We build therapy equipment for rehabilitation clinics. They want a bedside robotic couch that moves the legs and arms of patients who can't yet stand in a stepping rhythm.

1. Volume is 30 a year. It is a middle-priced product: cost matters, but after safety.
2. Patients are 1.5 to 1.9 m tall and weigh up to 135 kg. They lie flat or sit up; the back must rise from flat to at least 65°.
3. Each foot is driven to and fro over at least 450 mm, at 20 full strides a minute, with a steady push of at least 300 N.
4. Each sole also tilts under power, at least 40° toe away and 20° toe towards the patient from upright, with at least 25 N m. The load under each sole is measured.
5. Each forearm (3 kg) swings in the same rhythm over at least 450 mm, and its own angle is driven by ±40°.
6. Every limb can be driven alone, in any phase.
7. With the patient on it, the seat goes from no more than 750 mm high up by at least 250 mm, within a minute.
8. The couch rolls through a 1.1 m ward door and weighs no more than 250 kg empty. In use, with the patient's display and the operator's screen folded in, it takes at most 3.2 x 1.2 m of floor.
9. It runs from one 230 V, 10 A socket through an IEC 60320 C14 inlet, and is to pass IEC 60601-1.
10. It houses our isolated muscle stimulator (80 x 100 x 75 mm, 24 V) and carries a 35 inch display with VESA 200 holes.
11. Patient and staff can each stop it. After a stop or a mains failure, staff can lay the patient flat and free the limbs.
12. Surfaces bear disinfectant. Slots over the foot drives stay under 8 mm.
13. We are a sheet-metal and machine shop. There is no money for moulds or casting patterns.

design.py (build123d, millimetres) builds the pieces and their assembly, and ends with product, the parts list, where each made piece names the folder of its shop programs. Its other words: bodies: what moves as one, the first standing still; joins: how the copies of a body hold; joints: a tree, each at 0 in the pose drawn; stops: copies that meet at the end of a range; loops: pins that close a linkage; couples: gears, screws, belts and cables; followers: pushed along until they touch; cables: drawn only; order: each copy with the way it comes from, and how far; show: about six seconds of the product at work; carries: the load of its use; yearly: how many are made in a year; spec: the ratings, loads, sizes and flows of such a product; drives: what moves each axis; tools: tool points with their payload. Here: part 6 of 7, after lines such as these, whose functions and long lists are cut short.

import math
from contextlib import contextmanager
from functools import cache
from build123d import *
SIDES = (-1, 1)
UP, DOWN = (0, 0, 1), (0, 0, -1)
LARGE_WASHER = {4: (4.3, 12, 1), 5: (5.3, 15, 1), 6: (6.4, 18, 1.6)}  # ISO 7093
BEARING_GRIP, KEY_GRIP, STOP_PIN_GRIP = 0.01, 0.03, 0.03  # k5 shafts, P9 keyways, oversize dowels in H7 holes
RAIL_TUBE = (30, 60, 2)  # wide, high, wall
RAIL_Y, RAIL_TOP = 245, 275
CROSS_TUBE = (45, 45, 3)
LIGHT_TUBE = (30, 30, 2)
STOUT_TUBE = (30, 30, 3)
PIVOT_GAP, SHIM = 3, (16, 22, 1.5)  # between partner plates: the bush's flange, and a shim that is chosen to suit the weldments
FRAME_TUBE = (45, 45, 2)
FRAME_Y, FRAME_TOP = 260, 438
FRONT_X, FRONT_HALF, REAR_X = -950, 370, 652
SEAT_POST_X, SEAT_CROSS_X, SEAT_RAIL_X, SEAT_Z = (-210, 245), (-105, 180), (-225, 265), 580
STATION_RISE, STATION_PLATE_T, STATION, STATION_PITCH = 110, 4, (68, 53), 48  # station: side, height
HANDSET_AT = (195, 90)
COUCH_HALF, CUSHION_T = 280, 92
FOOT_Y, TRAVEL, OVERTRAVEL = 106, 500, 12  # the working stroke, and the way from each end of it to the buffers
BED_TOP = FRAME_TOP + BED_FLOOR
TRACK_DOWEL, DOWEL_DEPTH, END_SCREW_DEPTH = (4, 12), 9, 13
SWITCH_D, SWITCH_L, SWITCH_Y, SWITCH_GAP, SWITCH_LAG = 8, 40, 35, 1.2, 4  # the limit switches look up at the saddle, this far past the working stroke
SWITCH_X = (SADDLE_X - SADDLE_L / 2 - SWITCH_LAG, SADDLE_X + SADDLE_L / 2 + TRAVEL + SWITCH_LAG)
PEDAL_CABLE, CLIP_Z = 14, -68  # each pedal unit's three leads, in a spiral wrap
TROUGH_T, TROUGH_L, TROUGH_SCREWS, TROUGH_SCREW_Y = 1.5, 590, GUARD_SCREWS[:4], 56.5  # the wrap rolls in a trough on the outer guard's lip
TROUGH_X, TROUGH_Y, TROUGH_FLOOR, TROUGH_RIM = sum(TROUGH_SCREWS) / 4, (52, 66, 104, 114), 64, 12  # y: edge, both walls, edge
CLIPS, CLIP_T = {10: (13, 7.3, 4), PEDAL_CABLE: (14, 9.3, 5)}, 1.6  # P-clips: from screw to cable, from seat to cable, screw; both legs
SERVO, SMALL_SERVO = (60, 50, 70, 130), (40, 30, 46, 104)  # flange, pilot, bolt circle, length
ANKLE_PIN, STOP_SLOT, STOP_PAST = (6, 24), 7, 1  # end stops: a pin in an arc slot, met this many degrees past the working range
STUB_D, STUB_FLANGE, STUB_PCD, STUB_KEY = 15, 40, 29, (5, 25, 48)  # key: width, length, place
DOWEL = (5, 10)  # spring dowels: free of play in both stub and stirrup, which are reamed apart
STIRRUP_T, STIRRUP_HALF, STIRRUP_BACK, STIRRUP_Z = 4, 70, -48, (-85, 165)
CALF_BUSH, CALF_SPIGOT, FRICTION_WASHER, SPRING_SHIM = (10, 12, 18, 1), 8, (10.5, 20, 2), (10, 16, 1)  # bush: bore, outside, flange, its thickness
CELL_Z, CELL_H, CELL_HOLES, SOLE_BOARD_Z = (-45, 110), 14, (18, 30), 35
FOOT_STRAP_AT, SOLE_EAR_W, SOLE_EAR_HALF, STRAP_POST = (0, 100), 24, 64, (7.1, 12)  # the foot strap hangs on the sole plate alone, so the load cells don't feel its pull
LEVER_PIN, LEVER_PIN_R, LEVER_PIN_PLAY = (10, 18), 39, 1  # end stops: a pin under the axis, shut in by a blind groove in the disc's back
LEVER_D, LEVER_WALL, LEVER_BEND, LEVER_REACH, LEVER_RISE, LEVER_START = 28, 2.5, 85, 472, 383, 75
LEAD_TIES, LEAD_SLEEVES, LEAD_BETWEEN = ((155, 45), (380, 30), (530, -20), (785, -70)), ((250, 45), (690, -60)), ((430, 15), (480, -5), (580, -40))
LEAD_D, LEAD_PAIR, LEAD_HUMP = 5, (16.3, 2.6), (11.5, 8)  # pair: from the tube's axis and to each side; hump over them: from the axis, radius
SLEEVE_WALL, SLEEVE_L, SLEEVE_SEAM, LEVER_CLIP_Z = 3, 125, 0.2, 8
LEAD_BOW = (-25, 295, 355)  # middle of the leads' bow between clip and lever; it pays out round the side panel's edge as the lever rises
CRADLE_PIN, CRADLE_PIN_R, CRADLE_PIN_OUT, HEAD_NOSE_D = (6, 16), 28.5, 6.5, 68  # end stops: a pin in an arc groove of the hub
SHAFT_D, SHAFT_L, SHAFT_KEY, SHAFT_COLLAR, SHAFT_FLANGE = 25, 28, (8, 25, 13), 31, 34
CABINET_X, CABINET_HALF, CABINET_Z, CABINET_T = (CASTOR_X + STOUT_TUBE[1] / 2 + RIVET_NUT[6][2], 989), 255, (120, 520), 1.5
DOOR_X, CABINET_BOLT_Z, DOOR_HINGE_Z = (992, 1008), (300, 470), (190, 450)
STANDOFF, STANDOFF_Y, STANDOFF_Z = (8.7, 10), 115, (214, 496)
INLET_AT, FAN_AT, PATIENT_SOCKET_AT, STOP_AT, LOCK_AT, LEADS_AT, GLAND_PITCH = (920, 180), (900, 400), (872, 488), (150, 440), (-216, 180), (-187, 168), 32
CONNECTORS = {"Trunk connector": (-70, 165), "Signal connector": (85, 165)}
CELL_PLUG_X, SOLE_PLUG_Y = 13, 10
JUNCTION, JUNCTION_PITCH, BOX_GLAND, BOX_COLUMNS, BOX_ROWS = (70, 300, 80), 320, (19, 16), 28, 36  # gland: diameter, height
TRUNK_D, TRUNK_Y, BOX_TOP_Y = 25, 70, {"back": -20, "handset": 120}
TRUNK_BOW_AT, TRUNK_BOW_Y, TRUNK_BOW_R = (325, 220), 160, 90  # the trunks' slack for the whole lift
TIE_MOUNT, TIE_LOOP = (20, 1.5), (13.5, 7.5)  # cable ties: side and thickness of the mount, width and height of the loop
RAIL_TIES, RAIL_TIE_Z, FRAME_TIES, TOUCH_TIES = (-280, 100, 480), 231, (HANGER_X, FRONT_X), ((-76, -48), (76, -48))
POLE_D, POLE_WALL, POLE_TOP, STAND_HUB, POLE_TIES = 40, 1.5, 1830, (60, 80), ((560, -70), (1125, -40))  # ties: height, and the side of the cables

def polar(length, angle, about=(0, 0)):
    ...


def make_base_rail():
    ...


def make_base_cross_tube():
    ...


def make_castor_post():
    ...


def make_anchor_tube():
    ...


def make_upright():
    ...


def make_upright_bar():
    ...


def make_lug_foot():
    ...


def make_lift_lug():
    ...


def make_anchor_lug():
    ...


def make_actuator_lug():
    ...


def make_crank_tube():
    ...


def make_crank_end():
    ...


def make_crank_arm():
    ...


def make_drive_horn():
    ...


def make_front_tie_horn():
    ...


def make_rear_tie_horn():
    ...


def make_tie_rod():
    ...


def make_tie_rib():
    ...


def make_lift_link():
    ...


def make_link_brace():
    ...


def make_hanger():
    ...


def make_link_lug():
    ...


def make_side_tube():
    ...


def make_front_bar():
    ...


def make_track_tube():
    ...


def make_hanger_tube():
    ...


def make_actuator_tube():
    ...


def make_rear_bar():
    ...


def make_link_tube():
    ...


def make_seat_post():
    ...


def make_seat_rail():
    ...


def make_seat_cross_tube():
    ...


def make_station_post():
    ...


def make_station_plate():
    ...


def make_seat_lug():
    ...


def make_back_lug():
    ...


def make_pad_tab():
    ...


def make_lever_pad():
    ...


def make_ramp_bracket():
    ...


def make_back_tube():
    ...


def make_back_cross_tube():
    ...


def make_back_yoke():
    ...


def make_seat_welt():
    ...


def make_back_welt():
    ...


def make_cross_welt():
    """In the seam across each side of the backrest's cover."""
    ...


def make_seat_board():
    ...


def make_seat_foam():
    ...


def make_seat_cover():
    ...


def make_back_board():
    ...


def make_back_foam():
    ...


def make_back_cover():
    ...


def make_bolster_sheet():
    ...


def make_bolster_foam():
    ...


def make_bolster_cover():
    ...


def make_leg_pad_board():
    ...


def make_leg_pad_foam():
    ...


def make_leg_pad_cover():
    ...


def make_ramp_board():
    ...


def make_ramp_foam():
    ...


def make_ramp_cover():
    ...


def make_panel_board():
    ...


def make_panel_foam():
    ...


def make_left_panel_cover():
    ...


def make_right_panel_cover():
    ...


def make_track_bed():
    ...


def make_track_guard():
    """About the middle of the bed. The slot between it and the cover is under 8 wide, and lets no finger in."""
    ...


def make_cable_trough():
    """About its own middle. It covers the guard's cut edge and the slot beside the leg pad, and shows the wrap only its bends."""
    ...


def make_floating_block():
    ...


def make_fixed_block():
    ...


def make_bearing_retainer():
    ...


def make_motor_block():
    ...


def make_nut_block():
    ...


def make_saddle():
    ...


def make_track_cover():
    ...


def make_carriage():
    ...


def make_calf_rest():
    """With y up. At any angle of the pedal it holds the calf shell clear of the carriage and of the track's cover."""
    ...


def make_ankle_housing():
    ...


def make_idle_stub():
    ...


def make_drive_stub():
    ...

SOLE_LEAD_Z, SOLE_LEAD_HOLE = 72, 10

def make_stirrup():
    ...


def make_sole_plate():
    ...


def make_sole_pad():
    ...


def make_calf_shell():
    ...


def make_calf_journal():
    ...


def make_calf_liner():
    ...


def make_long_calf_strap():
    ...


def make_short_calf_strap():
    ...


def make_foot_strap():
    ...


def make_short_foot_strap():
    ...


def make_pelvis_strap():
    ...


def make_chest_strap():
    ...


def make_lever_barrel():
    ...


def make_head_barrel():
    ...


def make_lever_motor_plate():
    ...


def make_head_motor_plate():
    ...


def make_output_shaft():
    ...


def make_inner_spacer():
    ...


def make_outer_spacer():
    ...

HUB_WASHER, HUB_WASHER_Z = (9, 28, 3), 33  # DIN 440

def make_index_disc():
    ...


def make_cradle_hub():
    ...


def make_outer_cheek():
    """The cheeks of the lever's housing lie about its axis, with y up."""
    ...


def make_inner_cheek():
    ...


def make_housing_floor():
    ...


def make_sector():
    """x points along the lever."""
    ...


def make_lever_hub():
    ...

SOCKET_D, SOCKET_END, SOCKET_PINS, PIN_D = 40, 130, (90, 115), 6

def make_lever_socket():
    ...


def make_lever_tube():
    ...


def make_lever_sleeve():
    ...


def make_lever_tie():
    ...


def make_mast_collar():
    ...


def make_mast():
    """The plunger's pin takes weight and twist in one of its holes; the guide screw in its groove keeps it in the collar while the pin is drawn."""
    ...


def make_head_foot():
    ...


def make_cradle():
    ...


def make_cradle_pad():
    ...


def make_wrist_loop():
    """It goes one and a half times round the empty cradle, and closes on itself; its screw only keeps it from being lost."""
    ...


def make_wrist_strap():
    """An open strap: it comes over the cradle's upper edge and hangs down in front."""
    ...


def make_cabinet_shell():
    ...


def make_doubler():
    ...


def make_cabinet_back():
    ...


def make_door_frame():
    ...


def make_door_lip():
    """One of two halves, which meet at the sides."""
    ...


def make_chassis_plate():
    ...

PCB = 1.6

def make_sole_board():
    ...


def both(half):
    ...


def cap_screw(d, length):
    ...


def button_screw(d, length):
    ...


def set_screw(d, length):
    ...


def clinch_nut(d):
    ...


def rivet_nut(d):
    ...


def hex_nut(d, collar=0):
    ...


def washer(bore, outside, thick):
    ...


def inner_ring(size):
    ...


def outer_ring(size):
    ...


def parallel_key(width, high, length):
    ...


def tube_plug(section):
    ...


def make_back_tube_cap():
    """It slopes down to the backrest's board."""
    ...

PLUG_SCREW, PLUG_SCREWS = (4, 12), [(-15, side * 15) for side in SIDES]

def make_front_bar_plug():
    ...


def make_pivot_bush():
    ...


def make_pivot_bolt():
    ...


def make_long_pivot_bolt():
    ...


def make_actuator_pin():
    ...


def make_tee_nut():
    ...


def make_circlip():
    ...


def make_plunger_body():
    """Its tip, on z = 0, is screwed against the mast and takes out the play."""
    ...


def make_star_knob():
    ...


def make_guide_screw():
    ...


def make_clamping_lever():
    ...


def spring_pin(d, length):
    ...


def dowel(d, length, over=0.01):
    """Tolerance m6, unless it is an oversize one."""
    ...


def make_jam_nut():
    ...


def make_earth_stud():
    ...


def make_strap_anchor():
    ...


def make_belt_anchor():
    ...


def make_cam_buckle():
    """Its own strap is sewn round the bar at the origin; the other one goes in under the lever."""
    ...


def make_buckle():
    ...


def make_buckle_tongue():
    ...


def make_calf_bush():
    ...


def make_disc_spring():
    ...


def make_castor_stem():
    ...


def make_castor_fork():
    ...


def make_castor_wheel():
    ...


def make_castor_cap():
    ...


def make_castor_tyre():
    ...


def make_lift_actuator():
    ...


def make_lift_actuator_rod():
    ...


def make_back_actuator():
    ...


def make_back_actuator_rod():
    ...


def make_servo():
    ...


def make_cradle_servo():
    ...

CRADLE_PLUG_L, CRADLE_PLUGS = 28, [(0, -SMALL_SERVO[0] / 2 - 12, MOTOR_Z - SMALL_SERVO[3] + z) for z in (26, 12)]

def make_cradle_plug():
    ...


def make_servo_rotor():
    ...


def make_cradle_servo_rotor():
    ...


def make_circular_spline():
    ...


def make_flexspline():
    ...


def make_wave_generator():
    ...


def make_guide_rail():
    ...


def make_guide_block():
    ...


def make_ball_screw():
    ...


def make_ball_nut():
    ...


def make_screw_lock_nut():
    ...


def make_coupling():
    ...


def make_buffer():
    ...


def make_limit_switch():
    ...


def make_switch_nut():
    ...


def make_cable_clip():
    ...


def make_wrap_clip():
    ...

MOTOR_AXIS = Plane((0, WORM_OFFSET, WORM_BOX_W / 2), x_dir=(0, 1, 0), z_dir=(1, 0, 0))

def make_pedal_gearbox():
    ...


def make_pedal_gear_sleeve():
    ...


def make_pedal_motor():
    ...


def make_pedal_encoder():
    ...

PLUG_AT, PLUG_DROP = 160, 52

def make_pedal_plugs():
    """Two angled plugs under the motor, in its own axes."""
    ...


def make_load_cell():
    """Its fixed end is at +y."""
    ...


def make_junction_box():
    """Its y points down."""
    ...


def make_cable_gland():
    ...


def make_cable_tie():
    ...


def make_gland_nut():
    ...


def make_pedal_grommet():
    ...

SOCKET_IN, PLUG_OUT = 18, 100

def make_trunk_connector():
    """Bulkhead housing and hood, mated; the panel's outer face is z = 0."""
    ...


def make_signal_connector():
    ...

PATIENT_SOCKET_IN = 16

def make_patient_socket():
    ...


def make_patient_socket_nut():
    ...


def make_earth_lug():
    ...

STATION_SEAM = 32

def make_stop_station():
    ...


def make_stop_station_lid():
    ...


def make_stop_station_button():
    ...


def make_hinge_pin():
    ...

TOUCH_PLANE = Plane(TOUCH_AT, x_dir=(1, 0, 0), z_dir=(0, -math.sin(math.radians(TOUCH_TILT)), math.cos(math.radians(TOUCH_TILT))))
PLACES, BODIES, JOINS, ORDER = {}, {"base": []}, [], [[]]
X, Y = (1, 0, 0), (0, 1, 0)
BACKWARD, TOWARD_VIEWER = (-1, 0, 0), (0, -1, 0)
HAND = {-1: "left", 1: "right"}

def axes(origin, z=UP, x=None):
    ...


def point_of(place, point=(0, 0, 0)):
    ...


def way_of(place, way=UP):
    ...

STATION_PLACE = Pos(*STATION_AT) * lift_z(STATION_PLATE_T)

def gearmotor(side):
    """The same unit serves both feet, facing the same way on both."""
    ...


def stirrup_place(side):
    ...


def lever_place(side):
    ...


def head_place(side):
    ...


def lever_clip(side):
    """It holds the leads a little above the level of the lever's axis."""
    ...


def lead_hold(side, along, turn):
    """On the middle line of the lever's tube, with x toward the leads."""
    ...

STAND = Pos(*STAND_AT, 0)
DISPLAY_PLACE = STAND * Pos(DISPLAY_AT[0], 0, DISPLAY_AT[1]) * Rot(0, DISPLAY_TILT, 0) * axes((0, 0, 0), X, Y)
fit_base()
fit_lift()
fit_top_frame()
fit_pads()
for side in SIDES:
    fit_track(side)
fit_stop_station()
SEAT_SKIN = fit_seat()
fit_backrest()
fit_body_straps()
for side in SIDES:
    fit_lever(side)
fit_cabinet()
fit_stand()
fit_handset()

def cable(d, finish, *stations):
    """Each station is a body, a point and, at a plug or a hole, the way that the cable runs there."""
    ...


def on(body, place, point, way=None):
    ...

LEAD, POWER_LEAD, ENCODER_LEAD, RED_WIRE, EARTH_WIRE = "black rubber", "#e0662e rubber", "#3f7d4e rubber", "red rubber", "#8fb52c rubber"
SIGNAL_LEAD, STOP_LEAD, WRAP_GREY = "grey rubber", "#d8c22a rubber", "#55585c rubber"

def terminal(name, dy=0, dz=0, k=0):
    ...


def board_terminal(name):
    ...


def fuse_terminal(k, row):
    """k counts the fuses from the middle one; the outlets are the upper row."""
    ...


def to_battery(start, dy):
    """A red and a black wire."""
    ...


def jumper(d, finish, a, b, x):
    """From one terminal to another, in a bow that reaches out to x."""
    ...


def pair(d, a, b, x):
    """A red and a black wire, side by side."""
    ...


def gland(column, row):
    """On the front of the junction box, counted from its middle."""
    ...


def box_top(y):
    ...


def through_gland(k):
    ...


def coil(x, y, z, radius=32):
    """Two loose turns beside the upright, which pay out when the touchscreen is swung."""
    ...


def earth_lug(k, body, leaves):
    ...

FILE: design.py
def along_rail(dz, d):
    """Through the ties inside the near base rail, towards the feet."""
    return [("base", (x, RAIL_TUBE[0] / 2 - RAIL_Y + TIE_MOUNT[1] + d / 2 + 0.2, RAIL_TIE_Z + dz), BACKWARD) for x in (RAIL_TIES[-1] + 20, RAIL_TIES[0] - 20)]


def into_touchscreen(k, dx, x):
    """Through a tie on its back, and in a bow to the socket at x."""
    back = Location(TOUCH_PLANE)
    tie_x, tie_y = TOUCH_TIES[k]
    return [*[on("upper arm", back, (tie_x + dx, tie_y + dy, -TIE_MOUNT[1] - TIE_LOOP[1] / 2), Y) for dy in (-30, 6)],
            on("upper arm", back, (x, 10, -36), Y), on("upper arm", back, (x, 45, 0), UP)]


def backwards(stations):
    return [(body, point, -Vector(way)) for body, point, way in reversed(stations)]


def up_the_arm(dy):
    way = (("base", 760, -280, 405), ("base", 840, -266, 330), ("base", 888, -280, 450), ("base", 882, -335, 570), ("lower arm", 915, -395, 660), ("lower arm", 955, -465, 730),
           ("upper arm", 905, -478, 795))
    return [(body, (x, y + dy, z)) for body, x, y, z in way]


def pole_of(name, dy, dz=0):
    y, z = CONNECTORS[name]
    return "base", (CABINET_X[0] + SOCKET_IN, y + dy, z + dz), BACKWARD


def up_the_pole(beside, d, x):
    """Through both ties, hanging loose between them, to the socket at x on the display's back."""
    low, high = [on("base", tie, (POLE_D / 2 + d / 2, beside, 0), UP) for tie in PLACES["Pole tie"]]
    loose = [on("base", STAND, (*polar(POLE_D / 2 + 14, angle + 2 * beside), z)) for z, angle in ((780, -95), (960, -60), (1280, -60), (1430, -100))]
    return [low, *loose[:2], high, *loose[2:], on("base", DISPLAY_PLACE, (x, -125, 0), UP)]


def supply_cables():
    inlet = [("base", (INLET_AT[0] + dx, CABINET_HALF - 28, INLET_AT[1] + dz), TOWARD_VIEWER) for dx, dz in ((6, 12), (-6, 12), (0, -14))]
    return [
        cable(7, LEAD, inlet[0], ("base", (975, 0, 215)), ("base", (988, -120, 240)), ("base", terminal("Servo supply", 0, -35), BACKWARD)),
        cable(7, LEAD, inlet[1], ("base", (930, 60, 225)), ("base", terminal("Logic supply", 0, -35), BACKWARD)),
        cable(3, EARTH_WIRE, inlet[2], ("base", (870, 195, 150)), ("base", (785, 218, 142)), earth_lug(0, "base", False)),
        cable(3, EARTH_WIRE, earth_lug(1, "base", True), ("base", (770, 203, 205)), earth_lug(3, "base", False)),
        cable(3, EARTH_WIRE, earth_lug(2, "base", True), ("base", (790, 208, 152)), ("base", (940, 190, 136)), ("base", (975, 228, 200)), ("door", (955, 205, 235)), earth_lug(4, "door", False)),
        *pair(6, terminal("Servo supply", 30, 35), terminal("Contactor", 0, -12), 985),
        *pair(6, terminal("Contactor", 8, 12), terminal("Contactor", 0, -12, 1), 885),
        *pair(6, terminal("Contactor", 8, 12, 1), fuse_terminal(2, -1), 885),
        *[wire for k in range(4) for wire in pair(4, fuse_terminal(2 - k, 1), terminal("Servo drive", 8, 22, k), 965 - 12 * k)],
        *pair(3, fuse_terminal(-2, 1), terminal("Brake chopper", 0, 8), 855),
        *to_battery(terminal("Logic supply", 10, 0), -50),
        *to_battery(board_terminal("supply"), -20),
        *[cable(2, finish, ("base", Vector(board_terminal("fan")) + (0, 1.3 * side, 0), X), ("base", (830, 215, 320 + 2 * side)),
                ("base", (FAN_AT[0] - 40 - 2 * side, CABINET_HALF - 14, FAN_AT[1] - 60), UP)) for side, finish in zip(SIDES, (RED_WIRE, LEAD))],
    ]


def stop_cables():
    """Both channels run in series through the door's button, the control box, the station at the feet and the handset."""
    inside, outside = through_gland(5)
    seat = SEAT_Z + CUSHION_T
    spiral = [("top", (*polar(14, 90 * k, (310, 305)), 520 + 1.5 * k), (*polar(1, 90 * k + 90), 0.08)) for k in range(66)]  # 16 turns
    return [
        *pair(2, terminal("Logic supply", 10, 30), terminal("Safety relay", 0, -27), 915),
        cable(4, STOP_LEAD, ("base", terminal("Safety relay", 4, 26), X), ("base", (915, 120, 490)), ("base", (970, 200, 480)), ("base", (975, 205, 390)),
              ("door", (940, 180, 365)), ("door", (925, 155, 410)), ("door", (DOOR_X[1] - 47, *STOP_AT), X)),  # its loop lets the door swing right open
        cable(5, STOP_LEAD, ("base", terminal("Safety relay", -4, 26), X), ("base", (955, 35, 380), DOWN), ("base", (900, 40, 180)), pole_of("Signal connector", -45, -8)),
        cable(5, STOP_LEAD, gland(-0.5, -1), ("top", (-200, 0, FRAME_TOP + 3), BACKWARD), ("top", (FRONT_X, 0, FRAME_TOP + 3), BACKWARD), ("top", (-1000, 0, 500)),
              on("top", STATION_PLACE, (STATION[0] / 2 + 16, 0, STATION_SEAM / 2), BACKWARD)),
        cable(4, LEAD, box_top(BOX_TOP_Y["handset"]), ("top", (262, 180, 508)), ("top", (312, 245, 514)), *spiral, ("top", (245, 308, 650)),
              ("top", (205, 265, seat + 10)), ("top", (HANDSET_AT[0], 210, seat + 4)), ("top", (HANDSET_AT[0], HANDSET_AT[1] + 32, seat + 12), TOWARD_VIEWER)),
        cable(6, LEAD, ("base", terminal("Safety relay", 4, 16), X), ("base", (965, 10, 380), DOWN), ("base", (945, -60, 190)), ("base", (860, -150, 184)), inside, outside,
              ("base", (680, -190, 260)), *coil(722, -281, 345), *up_the_arm(-7), *into_touchscreen(1, 3, 80)[:2],
              on("upper arm", PLACES["Control box"][0], (TOUCH_TIES[1][0], -35, -45), Y), on("upper arm", PLACES["Control box"][0], (TOUCH_TIES[1][0], 0, -BOX_GLAND[1]), UP)),
        jumper(3, SIGNAL_LEAD, terminal("Safety relay", 4, 10), board_terminal("rescue"), 920),  # the four cores of the rescue buttons go on to the board
        *[wire for k in range(2) for wire in pair(2, terminal("Safety relay", 0, -11 + 6 * k), terminal("Contactor", -12, -2, k), 908 - 10 * k)],  # the coils
        *[jumper(2, STOP_LEAD, terminal("Safety relay", 4, 2 + 4 * k), terminal("Contactor", -12, 4, k), 912 - 10 * k) for k in range(2)],  # the mirror contacts
        jumper(2, STOP_LEAD, terminal("Contactor", -4, 4), terminal("Contactor", -4, 4, 1), 870),
        *[jumper(3, STOP_LEAD, terminal("Safety relay", -4, 4 + 5 * k), terminal("Servo drive", -12, 16, k), 938 - 14 * k) for k in range(4)],  # STO
        *pair(3, terminal("Safety relay", 0, -19), board_terminal("stop"), 900),
    ]


def trunk(name, side):
    """It hangs in a deep bow before the rear crank, which pays out as the couch rises."""
    bow = [("base", (at[0], side * TRUNK_BOW_Y, at[1]), (way[0], 0, way[1])) for angle in range(270, 89, -45)
           for at, way in [(polar(TRUNK_BOW_R, angle, TRUNK_BOW_AT), polar(1, angle - 90))]]
    return cable(TRUNK_D, LEAD, ("base", (CABINET_X[0] - PLUG_OUT, *CONNECTORS[name]), BACKWARD), *bow,
                 ("top", (415, side * TRUNK_BOW_Y, 400), UP), ("top", (370, side * TRUNK_BOW_Y, 535)), ("top", (275, side * 100, 548)),
                 *backwards([box_top(side * TRUNK_Y)]))


def control_cables():
    return [
        *[jumper(4, SIGNAL_LEAD, terminal("Servo drive", 8, 6, k), terminal("Servo drive", -8, 6, k + 1), 895) for k in range(3)],
        jumper(4, SIGNAL_LEAD, board_terminal("drives"), terminal("Servo drive", 8, 6, 3), 915),
        jumper(4, SIGNAL_LEAD, board_terminal("stimulator"), terminal("Stimulator", -20, -20), 875),
        cable(6, "white rubber", ("base", terminal("Stimulator", 10, 22), X), on("base", PLACES["Patient socket"][0], (0, 0, -PATIENT_SOCKET_IN), UP)),
        *[trunk(name, side) for name, side in zip(CONNECTORS, SIDES)],
        *[cable(8, POWER_LEAD, ("base", terminal("Servo drive", -8, -18, k), X), ("base", (935, 10 * k - 92, 345), DOWN), ("base", (905, 12 * k - 90, 190)),
                pole_of("Trunk connector", 24 * k - 36)) for k in range(4)],
        *[cable(6, ENCODER_LEAD, ("base", terminal("Servo drive", 10, -18, k), X), ("base", (940, 8 * k - 40, 345), DOWN), ("base", (890, 20 + 10 * k, 192)),
                pole_of("Signal connector", 14 * k - 42, 8)) for k in range(4)],
        *[cable(5, SIGNAL_LEAD, ("base", board_terminal(name), X), ("base", (815 + 8 * k, 75 + 30 * k, 205), DOWN), pole_of("Signal connector", 10 + 16 * k, -8))
          for k, name in enumerate(("back", "sensors", "soles"))],
        cable(6, LEAD, box_top(BOX_TOP_Y["back"]), ("top", (270, -45, 490)), ("top", (295, -130, 480)), ("top", (335, -188, 480)),
              ("back actuator", point_of(PLACES["Back actuator"][0], (0, -140, 70)), Y)),
        *[cable(d, LEAD, ("base", board_terminal(name), X), ("base", (850, 60, 205 - 8 * k)), ("base", (835, -110, 185 - 30 * k)), *through_gland(3 + k),
                ("base", (620, -195 + 8 * k, 165)), ("base", (420, -212 + 8 * k, 190), BACKWARD), ("base", (230, -205 + 8 * k, 200)),
                ("lift actuator", point_of(PLACES["Lift actuator"][0], (0, -140, 64 + 12 * k)), Y)) for k, (name, d) in enumerate((("lift", 6), ("height", 5)))],
    ]


def screen_cables():
    return [
        cable(7, LEAD, ("base", terminal("Logic supply", -15, -18), X), ("base", (915, -100, 205)), ("base", (850, -200, 155)), *through_gland(0), ("base", (660, -218, 165)),
              *along_rail(-2.7, 7), ("base", (-660, -215, 260)), ("base", (-745, -215, 292)), ("base", (-960, -205, 345)), ("base", (-1140, -200, 440)), *up_the_pole(-2.7, 7, -60)),
        cable(5, LEAD, ("base", terminal("Logic supply", -10, 0), X), ("base", (920, -90, 205)), ("base", (850, -185, 186)), *through_gland(1), ("base", (695, -215, 270)),
              *coil(722, -266, 375), *up_the_arm(0), *into_touchscreen(1, -3, 80)),
        cable(5, LEAD, ("base", board_terminal("screen"), X), ("base", (860, 110, 230)), ("base", (870, -40, 145)), *through_gland(2), ("base", (690, -200, 215)),
              ("base", (690, -205, 300)), *coil(728, -260, 445), ("base", (745, -285, 540)), ("base", (745, -420, 690)), ("upper arm", (738, -468, 795)), *into_touchscreen(0, 3, -70)),
        cable(5, LEAD, *backwards(into_touchscreen(0, -3, -86)), ("upper arm", (731, -468, 795)), ("base", (735, -430, 680)), ("base", (730, -310, 520)),
              *reversed(coil(715, -282, 415)), ("base", (680, -215, 300)), *along_rail(3.7, 5), ("base", (-660, -200, 268)), ("base", (-745, -180, 292)),
              ("base", (-950, -170, 365)), ("base", (-1130, -180, 460)), *up_the_pole(3.5, 5, -30)),
    ]


def in_clip(body, clip, size, way, off=(0, 0)):
    """Straight through a P-clip."""
    reach, rise, screw = CLIPS[size]
    middle = Vector(point_of(clip, (reach + off[0], 0, rise + off[1])))
    return [(body, middle + Vector(way) * (8 * end), way) for end in SIDES]


def track_cables(side):
    k = SIDES.index(side)
    socket = (0, SERVO[0] / 2 + 12, 19 - SERVO[3])
    switches = [on("top", place, (0, 0, -SWITCH_L), UP) for place in PLACES["Limit switch"][2 * k:2 * k + 2]]
    switch_y, tied = side * FOOT_Y + SWITCH_Y, FRAME_TOP - CROSS_TUBE[1] - TIE_MOUNT[1] - TIE_LOOP[1] / 2
    return [
        cable(9, POWER_LEAD, gland(side * 0.5, 1), ("top", (60, side * 15, 450)), ("top", (-60, side * 18, 500)), on("top", PLACES["Servo"][2 + k], socket, TOWARD_VIEWER)),
        cable(9, POWER_LEAD, gland(side * 1.5, -1), ("top", (125, side * 62, 375)), on("top", PLACES["Servo"][k], socket, TOWARD_VIEWER)),
        cable(3, LEAD, gland(side * 2.5, -1), ("top", (SWITCH_X[1] + 30, switch_y, 412), BACKWARD), switches[1]),
        cable(3, LEAD, gland(side * 1.5, 1), *[("top", (x, side * 3, tied), BACKWARD) for x in (FRAME_TIES[0] + 30, FRAME_TIES[1] - 10)],
              ("top", (SWITCH_X[0] - 3, switch_y - side * 25, tied + 8)), switches[0]),
    ]


def pedal_cables(side):
    """Leads of drag-chain grade for motor and brake, for the encoder, and a screened one for the sole board. Their wrap lies in the trough
    between two clips in one plane, and its bow of radius 57 follows at half the carriage's speed."""
    k, carriage, foot = SIDES.index(side), f"{HAND[side]} carriage", f"{HAND[side]} pedal"
    motor, pedal, floor = gearmotor(side) * Location(MOTOR_AXIS), stirrup_place(side), STIRRUP_BACK + STIRRUP_T
    board = floor + 4 + PCB
    fixed, moving = [in_clip(body, clip, PEDAL_CABLE, way) for body, clip, way in zip(("top", carriage), PLACES["Wrap clip"][2 * k:], (BACKWARD, X))]
    (x, y, high), low = moving[0][1] - (20, 0, 0), BED_TOP + TROUGH_FLOOR + TROUGH_T + PEDAL_CABLE / 2
    bow = (high - low) / 2
    turn = [(carriage, (at[0], y, at[1]), (way[0], 0, way[1])) for angle in range(270, 89, -45) for at, way in [(polar(bow, angle, (x, low + bow)), polar(1, angle - 90))]]
    wrap = [*fixed, *turn, *moving]

    def lead(d, finish, column, dy, dz, *end):
        """It lies beside the wrap's middle by dy, and toward the inside of the bow by dz."""
        inside = [(body, Vector(point) + (0, side * dy, 0) + Vector(Y).cross(Vector(way)) * dz, way) for body, point, way in wrap]
        beside = [("top", (at, side * (175 + dy), z + dz), BACKWARD) for at, z in ((-120, 470), (-350, 510))]
        return cable(d, finish, gland(side * column, 1), *beside, *inside, *end)

    plugs = [on(carriage, motor, (1 - PLUG_DROP, 11 * way * side, PLUG_AT - 62), UP) for way in SIDES]
    return [
        cable(PEDAL_CABLE, WRAP_GREY, *wrap),
        lead(7, POWER_LEAD, 4.5, 2.6, 0, plugs[0]),
        lead(5, ENCODER_LEAD, 3.5, -3, -2.6, plugs[1]),
        lead(3.5, LEAD, 2.5, -3, 2.6, (carriage, (-895, side * 222, 622), (0, side, 0)), (carriage, (-925, side * 250, 622), BACKWARD), (carriage, (-1010, side * 225, 650)),
             (carriage, (-1060, side * 150, 705)), on(foot, pedal, (STIRRUP_BACK - 20, 0, SOLE_LEAD_Z), X), on(foot, pedal, (floor - 2, 0, SOLE_LEAD_Z), X),
             on(foot, pedal, (floor + 6.5, 0, SOLE_LEAD_Z - 3.5)), on(foot, pedal, (floor + 10, 0, SOLE_LEAD_Z - 12), DOWN), on(foot, pedal, (board + 2.5, 0, SOLE_BOARD_Z + SOLE_PLUG_Y + 3), DOWN)),
        *[cable(2, SIGNAL_LEAD, on(foot, pedal, (floor + 7, way * 24, z - way * 11), (0, 0, -way)), on(foot, pedal, (board + 2, way * CELL_PLUG_X, SOLE_BOARD_Z + way * (SOLE_PLUG_Y + 3)), (0, 0, -way)))
          for z, way in zip(CELL_Z, SIDES)],
    ]


def lever_cable(side, n, finish):
    """From the clip on the lever's housing, well before the disc, under ties and sleeves to the collar, and in a bow that pays out as the mast is raised."""
    lever, mast, beside = f"{HAND[side]} lever", f"{HAND[side]} mast", side * SIDES[n] * LEAD_PAIR[1]
    clipped = in_clip("top", lever_clip(side), 2 * LEAD_D, (0, side, 0), (-SIDES[n] * LEAD_D / 2, 0))
    slack = ("top", (LEAD_BOW[0] + LEAD_D * n, side * LEAD_BOW[1], LEAD_BOW[2]))
    over_socket = on(lever, lead_hold(side, SOCKET_END - 5, LEAD_TIES[0][1]), (SOCKET_D / 2 + LEAD_D, beside, 0))
    holds = sorted([*LEAD_TIES, *LEAD_BETWEEN, *[(along + end, turn) for along, turn in LEAD_SLEEVES for end in both(SLEEVE_L / 2)]])
    held = [on(lever, lead_hold(side, *where), (LEAD_PAIR[0], beside, 0), UP) for where in holds]
    head = head_place(side)
    bow = [on(lever, lever_place(side), (-LEVER_REACH - ahead, side * (out + 6 * n), LEVER_RISE + z)) for ahead, out, z in ((50, -5, 8), (130 + 15 * side, 55 + 25 * side, 55))]
    plug = head * axes(CRADLE_PLUGS[n], TOWARD_VIEWER)
    under_plug = (mast, Vector(point_of(plug, (0, 0, CRADLE_PLUG_L + 55))) + Vector(way_of(lever_place(side), BACKWARD)) * 40)
    return cable(LEAD_D, finish, gland(side * (3.5 + n), -1), ("top", (45, side * (112 + 12 * n), 396 - 3 * n)), ("top", (-15, side * (138 + 6 * n), 383 - 5 * n)),
                 *clipped, slack, over_socket, *held, *bow, under_plug, on(mast, plug, (0, 0, CRADLE_PLUG_L), DOWN))


def side_cables(side):
    return track_cables(side) + pedal_cables(side) + [lever_cable(side, n, finish) for n, finish in enumerate((POWER_LEAD, ENCODER_LEAD))]


# One leg bends while the arm on its side swings forward
STEP = {side: {f"{HAND[side]} carriage": 330, f"{HAND[side]} pedal": 10, f"{HAND[side]} calf": 12, f"{HAND[side]} lever": 0, f"{HAND[side]} cradle": 20,
               f"{HAND[-side]} carriage": 10, f"{HAND[-side]} pedal": 0, f"{HAND[-side]} calf": 0, f"{HAND[-side]} lever": -24 * side, f"{HAND[-side]} cradle": -20} for side in SIDES}

if __name__ == "__main__":
    assembly = Compound(children=[
        *[place * piece for piece in [make_base_rail()] for place in PLACES["Base rail"]],  # Base rail
        *[place * piece for piece in [make_anchor_tube()] for place in PLACES["Anchor tube"]],  # Anchor tube
        *[place * piece for piece in [make_anchor_lug()] for place in PLACES["Anchor lug"]],  # Anchor lug
        *[place * piece for piece in [make_base_cross_tube()] for place in PLACES["Base cross tube"]],  # Base cross tube

        *[place * piece for piece in [make_castor_post()] for place in PLACES["Castor post"]],  # Castor post
        *[place * piece for piece in [make_upright()] for place in PLACES["Upright"]],  # Upright
        *[place * piece for piece in [make_upright_bar()] for place in PLACES["Upright bar"]],  # Upright bar
        *[place * piece for piece in [make_lug_foot()] for place in PLACES["Lug foot"]],  # Lug foot
        *[place * piece for piece in [make_lift_lug()] for place in PLACES["Lift lug"]],  # Lift lug
        *[place * piece for piece in [make_pivot_bush()] for place in PLACES["Pivot bush"]],  # Pivot bush
        *[place * piece for piece in [make_cable_tie()] for place in PLACES["Cable tie"]],  # Cable tie
        *[place * piece for piece in [rivet_nut(6)] for place in PLACES["Rivet nut M6"]],  # Rivet nut M6
        *[place * piece for piece in [tube_plug(LIGHT_TUBE)] for place in PLACES["Light tube plug"]],  # Light tube plug
        *[place * piece for piece in [tube_plug(RAIL_TUBE)] for place in PLACES["Rail plug"]],  # Rail plug
        *[place * piece for piece in [make_castor_stem()] for place in PLACES["Castor stem"]],  # Castor stem
        *[place * piece for piece in [make_castor_fork()] for place in PLACES["Castor fork"]],  # Castor fork
        *[place * piece for piece in [make_castor_wheel()] for place in PLACES["Castor wheel"]],  # Castor wheel
        *[place * piece for piece in [make_castor_tyre()] for place in PLACES["Castor tyre"]],  # Castor tyre
        *[place * piece for piece in [make_castor_cap()] for place in PLACES["Castor cap"]],  # Castor cap
        *[place * piece for piece in [set_screw(8, 8)] for place in PLACES["Set screw M8x8"]],  # Set screw M8x8
        *[place * piece for piece in [make_crank_tube()] for place in PLACES["Crank tube"]],  # Crank tube
        *[place * piece for piece in [make_front_tie_horn()] for place in PLACES["Front tie horn"]],  # Front tie horn
        *[place * piece for piece in [make_crank_arm()] for place in PLACES["Crank arm"]],  # Crank arm
        *[place * piece for piece in [make_crank_end()] for place in PLACES["Crank end"]],  # Crank end
        *[place * piece for piece in [washer(*SHIM)] for place in PLACES["Pivot shim"]],  # Pivot shim
        *[place * piece for piece in [make_long_pivot_bolt()] for place in PLACES["Long pivot bolt"]],  # Long pivot bolt
        *[place * piece for piece in [make_drive_horn()] for place in PLACES["Drive horn"]],  # Drive horn
        *[place * piece for piece in [make_rear_tie_horn()] for place in PLACES["Rear tie horn"]],  # Rear tie horn
        *[place * piece for piece in [make_tie_rod()] for place in PLACES["Tie rod"]],  # Tie rod
        *[place * piece for piece in [make_tie_rib()] for place in PLACES["Tie rib"]],  # Tie rib
        *[place * piece for piece in [washer(13, 24, 2.5)] for place in PLACES["Washer M12"]],  # Washer M12
        *[place * piece for piece in [hex_nut(12, 3.6)] for place in PLACES["Lock nut M12"]],  # Lock nut M12
        *[place * piece for piece in [make_lift_actuator()] for place in PLACES["Lift actuator"]],  # Lift actuator
        *[place * piece for piece in [make_lift_actuator_rod()] for place in PLACES["Lift actuator rod"]],  # Lift actuator rod
        *[place * piece for piece in [make_actuator_pin()] for place in PLACES["Actuator pin"]],  # Actuator pin
        *[place * piece for piece in [hex_nut(8, 2.4)] for place in PLACES["Lock nut M8"]],  # Lock nut M8
        *[place * piece for piece in [make_link_brace()] for place in PLACES["Link brace"]],  # Link brace
        *[place * piece for piece in [make_lift_link()] for place in PLACES["Lift link"]],  # Lift link
        *[place * piece for piece in [make_pivot_bolt()] for place in PLACES["Pivot bolt"]],  # Pivot bolt
        *[place * piece for piece in [make_jam_nut()] for place in PLACES["Jam nut"]],  # Jam nut
        *[place * piece for piece in [make_link_tube()] for place in PLACES["Link tube"]],  # Link tube
        *[place * piece for piece in [make_link_lug()] for place in PLACES["Link lug"]],  # Link lug
        *[place * piece for piece in [make_side_tube()] for place in PLACES["Side tube"]],  # Side tube
        *[place * piece for piece in [make_front_bar()] for place in PLACES["Front bar"]],  # Front bar
        *[place * piece for piece in [make_station_post()] for place in PLACES["Station post"]],  # Station post
        *[place * piece for piece in [make_station_plate()] for place in PLACES["Station plate"]],  # Station plate
        *[place * piece for piece in [make_rear_bar()] for place in PLACES["Rear bar"]],  # Rear bar
        *[place * piece for piece in [make_track_tube()] for place in PLACES["Track tube"]],  # Track tube
        *[place * piece for piece in [make_hanger_tube()] for place in PLACES["Hanger tube"]],  # Hanger tube
        *[place * piece for piece in [make_actuator_tube()] for place in PLACES["Actuator tube"]],  # Actuator tube
        *[place * piece for piece in [make_actuator_lug()] for place in PLACES["Actuator lug"]],  # Actuator lug
        *[place * piece for piece in [make_hanger()] for place in PLACES["Hanger"]],  # Hanger
        *[place * piece for piece in [make_lever_pad()] for place in PLACES["Lever pad"]],  # Lever pad
        *[place * piece for piece in [make_pad_tab()] for place in PLACES["Pad tab"]],  # Pad tab
        *[place * piece for piece in [make_seat_post()] for place in PLACES["Seat post"]],  # Seat post
        *[place * piece for piece in [make_seat_rail()] for place in PLACES["Seat rail"]],  # Seat rail
        *[place * piece for piece in [make_ramp_bracket()] for place in PLACES["Ramp bracket"]],  # Ramp bracket
        *[place * piece for piece in [make_seat_lug()] for place in PLACES["Seat lug"]],  # Seat lug
        *[place * piece for piece in [tube_plug(FRAME_TUBE)] for place in PLACES["Frame plug"]],  # Frame plug
        *[place * piece for piece in [make_front_bar_plug()] for place in PLACES["Front bar plug"]],  # Front bar plug
        *[place * piece for piece in [button_screw(*PLUG_SCREW)] for place in PLACES["Plug screw"]],  # Plug screw
        *[place * piece for piece in [make_seat_cross_tube()] for place in PLACES["Seat cross tube"]],  # Seat cross tube
        *[place * piece for piece in [rivet_nut(5)] for place in PLACES["Rivet nut M5"]],  # Rivet nut M5
        *[place * piece for piece in [make_junction_box()] for place in PLACES["Junction box"]],  # Junction box
        *[place * piece for piece in [cap_screw(5, 16)] for place in PLACES["Cap screw M5x16"]],  # Cap screw M5x16
        *[place * piece for piece in [make_housing_floor()] for place in PLACES["Housing floor"]],  # Housing floor
        *[place * piece for piece in [make_outer_cheek()] for place in PLACES["Outer cheek"]],  # Outer cheek
        *[place * piece for piece in [make_inner_cheek()] for place in PLACES["Inner cheek"]],  # Inner cheek
        *[place * piece for piece in [dowel(*LEVER_PIN, STOP_PIN_GRIP)] for place in PLACES["Lever stop pin"]],  # Lever stop pin
        *[place * piece for piece in [make_lever_barrel()] for place in PLACES["Lever barrel"]],  # Lever barrel
        *[place * piece for piece in [inner_ring("7005")] for place in PLACES["Inner ring 7005"]],  # Inner ring 7005
        *[place * piece for piece in [outer_ring("7005")] for place in PLACES["Outer ring 7005"]],  # Outer ring 7005
        *[place * piece for piece in [make_outer_spacer()] for place in PLACES["Outer spacer"]],  # Outer spacer
        *[place * piece for piece in [make_inner_spacer()] for place in PLACES["Inner spacer"]],  # Inner spacer
        *[place * piece for piece in [make_circlip()] for place in PLACES["Circlip"]],  # Circlip
        *[place * piece for piece in [make_output_shaft()] for place in PLACES["Output shaft"]],  # Output shaft
        *[place * piece for piece in [make_flexspline()] for place in PLACES["Flexspline"]],  # Flexspline
        *[place * piece for piece in [cap_screw(5, 10)] for place in PLACES["Cap screw M5x10"]],  # Cap screw M5x10
        *[place * piece for piece in [make_circular_spline()] for place in PLACES["Circular spline"]],  # Circular spline
        *[place * piece for piece in [make_lever_motor_plate()] for place in PLACES["Lever motor plate"]],  # Lever motor plate
        *[place * piece for piece in [cap_screw(3, 22)] for place in PLACES["Cap screw M3x22"]],  # Cap screw M3x22
        *[place * piece for piece in [make_servo()] for place in PLACES["Servo"]],  # Servo
        *[place * piece for piece in [make_servo_rotor()] for place in PLACES["Servo rotor"]],  # Servo rotor
        *[place * piece for piece in [make_wave_generator()] for place in PLACES["Wave generator"]],  # Wave generator
        *[place * piece for piece in [washer(3.2, 12, 1)] for place in PLACES["End washer"]],  # End washer
        *[place * piece for piece in [cap_screw(3, 8)] for place in PLACES["Cap screw M3x8"]],  # Cap screw M3x8
        *[place * piece for piece in [cap_screw(4, 14)] for place in PLACES["Cap screw M4x14"]],  # Cap screw M4x14
        *[place * piece for piece in [parallel_key(SHAFT_KEY[0], 7, SHAFT_KEY[1])] for place in PLACES["Shaft key"]],  # Shaft key
        *[place * piece for piece in [button_screw(5, 16)] for place in PLACES["Button screw M5x16"]],  # Button screw M5x16
        *[place * piece for piece in [cap_screw(8, 20)] for place in PLACES["Cap screw M8x20"]],  # Cap screw M8x20
        *[place * piece for piece in [make_index_disc()] for place in PLACES["Index disc"]],  # Index disc
        *[place * piece for piece in [make_panel_board()] for place in PLACES["Panel board"]],  # Panel board
        *[place * piece for piece in [make_tee_nut()] for place in PLACES["Tee nut"]],  # Tee nut
        *[place * piece for piece in [make_panel_foam()] for place in PLACES["Panel foam"]],  # Panel foam
        *[place * piece for piece in [make_left_panel_cover()] for place in PLACES["Left panel cover"]],  # Left panel cover
        *[place * piece for piece in [cap_screw(6, 14)] for place in PLACES["Cap screw M6x14"]],  # Cap screw M6x14
        *[place * piece for piece in [make_ramp_board()] for place in PLACES["Ramp board"]],  # Ramp board
        *[place * piece for piece in [make_ramp_foam()] for place in PLACES["Ramp foam"]],  # Ramp foam
        *[place * piece for piece in [make_ramp_cover()] for place in PLACES["Ramp cover"]],  # Ramp cover
        *[place * piece for piece in [cap_screw(6, 16)] for place in PLACES["Cap screw M6x16"]],  # Cap screw M6x16
        *[place * piece for piece in [make_leg_pad_board()] for place in PLACES["Leg pad board"]],  # Leg pad board
        *[place * piece for piece in [make_leg_pad_foam()] for place in PLACES["Leg pad foam"]],  # Leg pad foam
        *[place * piece for piece in [make_leg_pad_cover()] for place in PLACES["Leg pad cover"]],  # Leg pad cover
        *[place * piece for piece in [make_right_panel_cover()] for place in PLACES["Right panel cover"]],  # Right panel cover
        *[place * piece for piece in [make_track_bed()] for place in PLACES["Track bed"]],  # Track bed
        *[place * piece for piece in [make_limit_switch()] for place in PLACES["Limit switch"]],  # Limit switch
        *[place * piece for piece in [make_switch_nut()] for place in PLACES["Switch nut"]],  # Switch nut
        *[place * piece for piece in [make_guide_rail()] for place in PLACES["Guide rail"]],  # Guide rail
        *[place * piece for piece in [make_guide_block()] for place in PLACES["Guide block"]],  # Guide block
        *[place * piece for piece in [make_saddle()] for place in PLACES["Saddle"]],  # Saddle
        *[place * piece for piece in [dowel(*TRACK_DOWEL)] for place in PLACES["Track dowel"]],  # Track dowel
        *[place * piece for piece in [make_ball_screw()] for place in PLACES["Ball screw"]],  # Ball screw
        *[place * piece for piece in [make_ball_nut()] for place in PLACES["Ball nut"]],  # Ball nut
        *[place * piece for piece in [make_nut_block()] for place in PLACES["Nut block"]],  # Nut block
        *[place * piece for piece in [cap_screw(4, 20)] for place in PLACES["Cap screw M4x20"]],  # Cap screw M4x20
        *[place * piece for piece in [inner_ring("6000")] for place in PLACES["Inner ring 6000"]],  # Inner ring 6000
        *[place * piece for piece in [outer_ring("6000")] for place in PLACES["Outer ring 6000"]],  # Outer ring 6000
        *[place * piece for piece in [cap_screw(4, 45)] for place in PLACES["Cap screw M4x45"]],  # Cap screw M4x45
        *[place * piece for piece in [make_floating_block()] for place in PLACES["Floating block"]],  # Floating block
        *[place * piece for piece in [make_buffer()] for place in PLACES["Buffer"]],  # Buffer
        *[place * piece for piece in [make_fixed_block()] for place in PLACES["Fixed block"]],  # Fixed block
        *[place * piece for piece in [inner_ring("6001")] for place in PLACES["Inner ring 6001"]],  # Inner ring 6001
        *[place * piece for piece in [outer_ring("6001")] for place in PLACES["Outer ring 6001"]],  # Outer ring 6001
        *[place * piece for piece in [make_bearing_retainer()] for place in PLACES["Bearing retainer"]],  # Bearing retainer
        *[place * piece for piece in [cap_screw(4, 12)] for place in PLACES["Cap screw M4x12"]],  # Cap screw M4x12
        *[place * piece for piece in [make_screw_lock_nut()] for place in PLACES["Screw lock nut"]],  # Screw lock nut
        *[place * piece for piece in [make_coupling()] for place in PLACES["Coupling"]],  # Coupling
        *[place * piece for piece in [make_motor_block()] for place in PLACES["Motor block"]],  # Motor block
        *[place * piece for piece in [cap_screw(4, 16)] for place in PLACES["Cap screw M4x16"]],  # Cap screw M4x16
        *[place * piece for piece in [set_screw(4, 10)] for place in PLACES["Set screw M4x10"]],  # Set screw M4x10
        *[place * piece for piece in [make_track_cover()] for place in PLACES["Track cover"]],  # Track cover
        *[place * piece for piece in [button_screw(4, 8)] for place in PLACES["Button screw M4x8"]],  # Button screw M4x8
        *[place * piece for piece in [make_track_guard()] for place in PLACES["Track guard"]],  # Track guard
        *[place * piece for piece in [make_cable_trough()] for place in PLACES["Cable trough"]],  # Cable trough
        *[place * piece for piece in [make_wrap_clip()] for place in PLACES["Wrap clip"]],  # Wrap clip
        *[place * piece for piece in [button_screw(5, 8)] for place in PLACES["Button screw M5x8"]],  # Button screw M5x8
        *[place * piece for piece in [button_screw(4, 10)] for place in PLACES["Button screw M4x10"]],  # Button screw M4x10
        *[place * piece for piece in [make_cable_clip()] for place in PLACES["Cable clip"]],  # Cable clip
        *[place * piece for piece in [make_carriage()] for place in PLACES["Carriage"]],  # Carriage
        *[place * piece for piece in [make_calf_rest()] for place in PLACES["Calf rest"]],  # Calf rest
        *[place * piece for piece in [clinch_nut(5)] for place in PLACES["Clinch nut M5"]],  # Clinch nut M5
        *[place * piece for piece in [button_screw(3, 6)] for place in PLACES["Button screw M3x6"]],  # Button screw M3x6
        *[place * piece for piece in [make_stirrup()] for place in PLACES["Stirrup"]],  # Stirrup
        *[place * piece for piece in [clinch_nut(4)] for place in PLACES["Clinch nut M4"]],  # Clinch nut M4
        *[place * piece for piece in [make_calf_bush()] for place in PLACES["Calf bush"]],  # Calf bush
        *[place * piece for piece in [make_pedal_grommet()] for place in PLACES["Pedal grommet"]],  # Pedal grommet
        *[place * piece for piece in [make_load_cell()] for place in PLACES["Load cell"]],  # Load cell
        *[place * piece for piece in [button_screw(5, 12)] for place in PLACES["Button screw M5x12"]],  # Button screw M5x12
        *[place * piece for piece in [washer(3.2, 6, 4)] for place in PLACES["Board spacer"]],  # Board spacer
        *[place * piece for piece in [make_sole_board()] for place in PLACES["Sole board"]],  # Sole board
        *[place * piece for piece in [button_screw(3, 10)] for place in PLACES["Button screw M3x10"]],  # Button screw M3x10
        *[place * piece for piece in [make_sole_plate()] for place in PLACES["Sole plate"]],  # Sole plate
        *[place * piece for piece in [washer(4, *STRAP_POST)] for place in PLACES["Strap post"]],  # Strap post
        *[place * piece for piece in [make_sole_pad()] for place in PLACES["Sole pad"]],  # Sole pad
        *[place * piece for piece in [make_calf_shell()] for place in PLACES["Calf shell"]],  # Calf shell
        *[place * piece for piece in [make_calf_liner()] for place in PLACES["Calf liner"]],  # Calf liner
        *[place * piece for piece in [washer(*FRICTION_WASHER)] for place in PLACES["Friction washer"]],  # Friction washer
        *[place * piece for piece in [washer(*SPRING_SHIM)] for place in PLACES["Spring shim"]],  # Spring shim
        *[place * piece for piece in [make_disc_spring()] for place in PLACES["Disc spring"]],  # Disc spring
        *[place * piece for piece in [make_calf_journal()] for place in PLACES["Calf journal"]],  # Calf journal
        *[place * piece for piece in [washer(*LARGE_WASHER[5])] for place in PLACES["Large washer M5"]],  # Large washer M5
        *[place * piece for piece in [button_screw(5, 25)] for place in PLACES["Button screw M5x25"]],  # Button screw M5x25
        *[place * piece for piece in [hex_nut(5, 1.5)] for place in PLACES["Lock nut M5"]],  # Lock nut M5
        *[place * piece for piece in [cap_screw(4, 5)] for place in PLACES["Cap screw M4x5"]],  # Cap screw M4x5
        *[place * piece for piece in [make_strap_anchor()] for place in PLACES["Strap anchor"]],  # Strap anchor
        *[place * piece for piece in [make_foot_strap()] for place in PLACES["Foot strap"]],  # Foot strap
        *[place * piece for piece in [make_cam_buckle()] for place in PLACES["Cam buckle"]],  # Cam buckle
        *[place * piece for piece in [make_short_foot_strap()] for place in PLACES["Short foot strap"]],  # Short foot strap
        *[place * piece for piece in [make_drive_stub()] for place in PLACES["Drive stub"]],  # Drive stub
        *[place * piece for piece in [spring_pin(*DOWEL)] for place in PLACES["Dowel"]],  # Dowel
        *[place * piece for piece in [inner_ring("6002")] for place in PLACES["Inner ring 6002"]],  # Inner ring 6002
        *[place * piece for piece in [outer_ring("6002")] for place in PLACES["Outer ring 6002"]],  # Outer ring 6002
        *[place * piece for piece in [make_ankle_housing()] for place in PLACES["Ankle housing"]],  # Ankle housing
        *[place * piece for piece in [dowel(*ANKLE_PIN, STOP_PIN_GRIP)] for place in PLACES["Ankle stop pin"]],  # Ankle stop pin
        *[place * piece for piece in [parallel_key(STUB_KEY[0], 5, STUB_KEY[1])] for place in PLACES["Stub key"]],  # Stub key
        *[place * piece for piece in [make_pedal_gearbox()] for place in PLACES["Pedal gearbox"]],  # Pedal gearbox
        *[place * piece for piece in [make_pedal_gear_sleeve()] for place in PLACES["Pedal gear sleeve"]],  # Pedal gear sleeve
        *[place * piece for piece in [make_pedal_motor()] for place in PLACES["Pedal motor"]],  # Pedal motor
        *[place * piece for piece in [make_pedal_encoder()] for place in PLACES["Pedal encoder"]],  # Pedal encoder
        *[place * piece for piece in [make_pedal_plugs()] for place in PLACES["Pedal plugs"]],  # Pedal plugs
        *[place * piece for piece in [cap_screw(5, 70)] for place in PLACES["Cap screw M5x70"]],  # Cap screw M5x70
        *[place * piece for piece in [make_idle_stub()] for place in PLACES["Idle stub"]],  # Idle stub
        *[place * piece for piece in [cap_screw(5, 14)] for place in PLACES["Cap screw M5x14"]],  # Cap screw M5x14
        *[place * piece for piece in [cap_screw(6, 12)] for place in PLACES["Cap screw M6x12"]],  # Cap screw M6x12
        *[place * piece for piece in [make_long_calf_strap()] for place in PLACES["Long calf strap"]],  # Long calf strap
        *[place * piece for piece in [make_short_calf_strap()] for place in PLACES["Short calf strap"]],  # Short calf strap
        *[place * piece for piece in [make_stop_station()] for place in PLACES["Stop station"]],  # Stop station
        *[place * piece for piece in [make_stop_station_lid()] for place in PLACES["Stop station lid"]],  # Stop station lid
        *[place * piece for piece in [make_stop_station_button()] for place in PLACES["Stop station button"]],  # Stop station button
        *[place * piece for piece in [make_seat_board()] for place in PLACES["Seat board"]],  # Seat board
        *[place * piece for piece in [make_seat_foam()] for place in PLACES["Seat foam"]],  # Seat foam
        *[place * piece for piece in [make_seat_cover()] for place in PLACES["Seat cover"]],  # Seat cover
        *[place * piece for piece in [make_seat_welt()] for place in PLACES["Seat welt"]],  # Seat welt
        *[place * piece for piece in [make_back_tube()] for place in PLACES["Back tube"]],  # Back tube
        *[place * piece for piece in [make_back_cross_tube()] for place in PLACES["Back cross tube"]],  # Back cross tube
        *[place * piece for piece in [make_back_yoke()] for place in PLACES["Back yoke"]],  # Back yoke
        *[place * piece for piece in [make_back_lug()] for place in PLACES["Back lug"]],  # Back lug
        *[place * piece for piece in [tube_plug(STOUT_TUBE)] for place in PLACES["Back tube plug"]],  # Back tube plug
        *[place * piece for piece in [make_back_tube_cap()] for place in PLACES["Back tube cap"]],  # Back tube cap
        *[place * piece for piece in [make_back_actuator()] for place in PLACES["Back actuator"]],  # Back actuator
        *[place * piece for piece in [make_back_actuator_rod()] for place in PLACES["Back actuator rod"]],  # Back actuator rod
        *[place * piece for piece in [make_back_board()] for place in PLACES["Back board"]],  # Back board
        *[place * piece for piece in [make_back_foam()] for place in PLACES["Back foam"]],  # Back foam
        *[place * piece for piece in [make_back_cover()] for place in PLACES["Back cover"]],  # Back cover
        *[place * piece for piece in [make_back_welt()] for place in PLACES["Back welt"]],  # Back welt
        *[place * piece for piece in [make_cross_welt()] for place in PLACES["Cross welt"]],  # Cross welt
        *[place * piece for piece in [make_bolster_sheet()] for place in PLACES["Bolster sheet"]],  # Bolster sheet
        *[place * piece for piece in [make_bolster_foam()] for place in PLACES["Bolster foam"]],  # Bolster foam
        *[place * piece for piece in [make_bolster_cover()] for place in PLACES["Bolster cover"]],  # Bolster cover
        *[place * piece for piece in [make_belt_anchor()] for place in PLACES["Belt anchor"]],  # Belt anchor
        *[place * piece for piece in [make_pelvis_strap()] for place in PLACES["Pelvis strap"]],  # Pelvis strap
        *[place * piece for piece in [make_buckle()] for place in PLACES["Buckle"]],  # Buckle
        *[place * piece for piece in [make_chest_strap()] for place in PLACES["Chest strap"]],  # Chest strap
        *[place * piece for piece in [make_buckle_tongue()] for place in PLACES["Buckle tongue"]],  # Buckle tongue
        *[place * piece for piece in [make_sector()] for place in PLACES["Sector"]],  # Sector
        *[place * piece for piece in [make_lever_hub()] for place in PLACES["Lever hub"]],  # Lever hub
        *[place * piece for piece in [make_lever_socket()] for place in PLACES["Lever socket"]],  # Lever socket
        *[place * piece for piece in [make_lever_tube()] for place in PLACES["Lever tube"]],  # Lever tube
        *[place * piece for piece in [make_mast_collar()] for place in PLACES["Mast collar"]],  # Mast collar
        *[place * piece for piece in [make_lever_sleeve()] for place in PLACES["Lever sleeve"]],  # Lever sleeve
        *[place * piece for piece in [make_lever_tie()] for place in PLACES["Lever tie"]],  # Lever tie
        *[place * piece for piece in [spring_pin(PIN_D, SOCKET_D)] for place in PLACES["Spring pin"]],  # Spring pin
        *[place * piece for piece in [cap_screw(8, 50)] for place in PLACES["Cap screw M8x50"]],  # Cap screw M8x50
        *[place * piece for piece in [cap_screw(5, 12)] for place in PLACES["Cap screw M5x12"]],  # Cap screw M5x12
        *[place * piece for piece in [cap_screw(5, 8)] for place in PLACES["Cap screw M5x8"]],  # Cap screw M5x8
        *[place * piece for piece in [make_head_barrel()] for place in PLACES["Head barrel"]],  # Head barrel
        *[place * piece for piece in [make_cradle_servo()] for place in PLACES["Cradle servo"]],  # Cradle servo
        *[place * piece for piece in [make_cradle_servo_rotor()] for place in PLACES["Cradle servo rotor"]],  # Cradle servo rotor
        *[place * piece for piece in [make_cradle_plug()] for place in PLACES["Cradle plug"]],  # Cradle plug
        *[place * piece for piece in [make_head_motor_plate()] for place in PLACES["Head motor plate"]],  # Head motor plate
        *[place * piece for piece in [set_screw(4, 16)] for place in PLACES["Set screw M4x16"]],  # Set screw M4x16
        *[place * piece for piece in [make_mast()] for place in PLACES["Mast"]],  # Mast
        *[place * piece for piece in [make_head_foot()] for place in PLACES["Head foot"]],  # Head foot
        *[place * piece for piece in [dowel(*CRADLE_PIN, STOP_PIN_GRIP)] for place in PLACES["Cradle stop pin"]],  # Cradle stop pin
        *[place * piece for piece in [make_cradle_hub()] for place in PLACES["Cradle hub"]],  # Cradle hub
        *[place * piece for piece in [make_clamping_lever()] for place in PLACES["Clamping lever"]],  # Clamping lever
        *[place * piece for piece in [washer(*HUB_WASHER)] for place in PLACES["Hub washer"]],  # Hub washer
        *[place * piece for piece in [button_screw(8, 20)] for place in PLACES["Button screw M8x20"]],  # Button screw M8x20
        *[place * piece for piece in [make_cradle()] for place in PLACES["Cradle"]],  # Cradle
        *[place * piece for piece in [make_wrist_loop()] for place in PLACES["Wrist loop"]],  # Wrist loop
        *[place * piece for piece in [washer(*LARGE_WASHER[4])] for place in PLACES["Large washer M4"]],  # Large washer M4
        *[place * piece for piece in [make_cradle_pad()] for place in PLACES["Cradle pad"]],  # Cradle pad
        *[place * piece for piece in [make_guide_screw()] for place in PLACES["Guide screw"]],  # Guide screw
        *[place * piece for piece in [make_star_knob()] for place in PLACES["Star knob"]],  # Star knob
        *[place * piece for piece in [make_plunger_body()] for place in PLACES["Plunger body"]],  # Plunger body
        *[place * piece for piece in [make_wrist_strap()] for place in PLACES["Wrist strap"]],  # Wrist strap
        *[place * piece for piece in [make_cabinet_back()] for place in PLACES["Cabinet back"]],  # Cabinet back
        *[place * piece for piece in [make_cabinet_shell()] for place in PLACES["Cabinet shell"]],  # Cabinet shell
        *[place * piece for piece in [make_hinge_pin()] for place in PLACES["Hinge pin"]],  # Hinge pin
        *[place * piece for piece in [make_doubler()] for place in PLACES["Doubler"]],  # Doubler
        *[place * piece for piece in [make_door_frame()] for place in PLACES["Door frame"]],  # Door frame
        *[place * piece for piece in [make_door_lip()] for place in PLACES["Door lip"]],  # Door lip
        *[place * piece for piece in [washer(6, *STANDOFF)] for place in PLACES["Standoff"]],  # Standoff
        *[place * piece for piece in [make_cable_gland()] for place in PLACES["Cable gland"]],  # Cable gland
        *[place * piece for piece in [make_gland_nut()] for place in PLACES["Gland nut"]],  # Gland nut
        *[place * piece for piece in [make_trunk_connector()] for place in PLACES["Trunk connector"]],  # Trunk connector
        *[place * piece for piece in [cap_screw(4, 10)] for place in PLACES["Cap screw M4x10"]],  # Cap screw M4x10
        *[place * piece for piece in [make_signal_connector()] for place in PLACES["Signal connector"]],  # Signal connector
        *[place * piece for piece in [make_patient_socket()] for place in PLACES["Patient socket"]],  # Patient socket
        *[place * piece for piece in [make_patient_socket_nut()] for place in PLACES["Patient socket nut"]],  # Patient socket nut
        *[place * piece for piece in [make_earth_stud()] for place in PLACES["Earth stud"]],  # Earth stud
        *[place * piece for piece in [washer(5.3, 10, 0.6)] for place in PLACES["Earth lock washer"]],  # Earth lock washer
        *[place * piece for piece in [hex_nut(5)] for place in PLACES["Nut M5"]],  # Nut M5
        *[place * piece for piece in [make_earth_lug()] for place in PLACES["Earth lug"]],  # Earth lug
        *[place * piece for piece in [washer(*LARGE_WASHER[6])] for place in PLACES["Large washer M6"]],  # Large washer M6
        *[place * piece for piece in [cap_screw(6, 20)] for place in PLACES["Cap screw M6x20"]],  # Cap screw M6x20
        *[place * piece for piece in [make_chassis_plate()] for place in PLACES["Chassis plate"]],  # Chassis plate
        *[place * piece for piece in [clinch_nut(3)] for place in PLACES["Clinch nut M3"]],  # Clinch nut M3
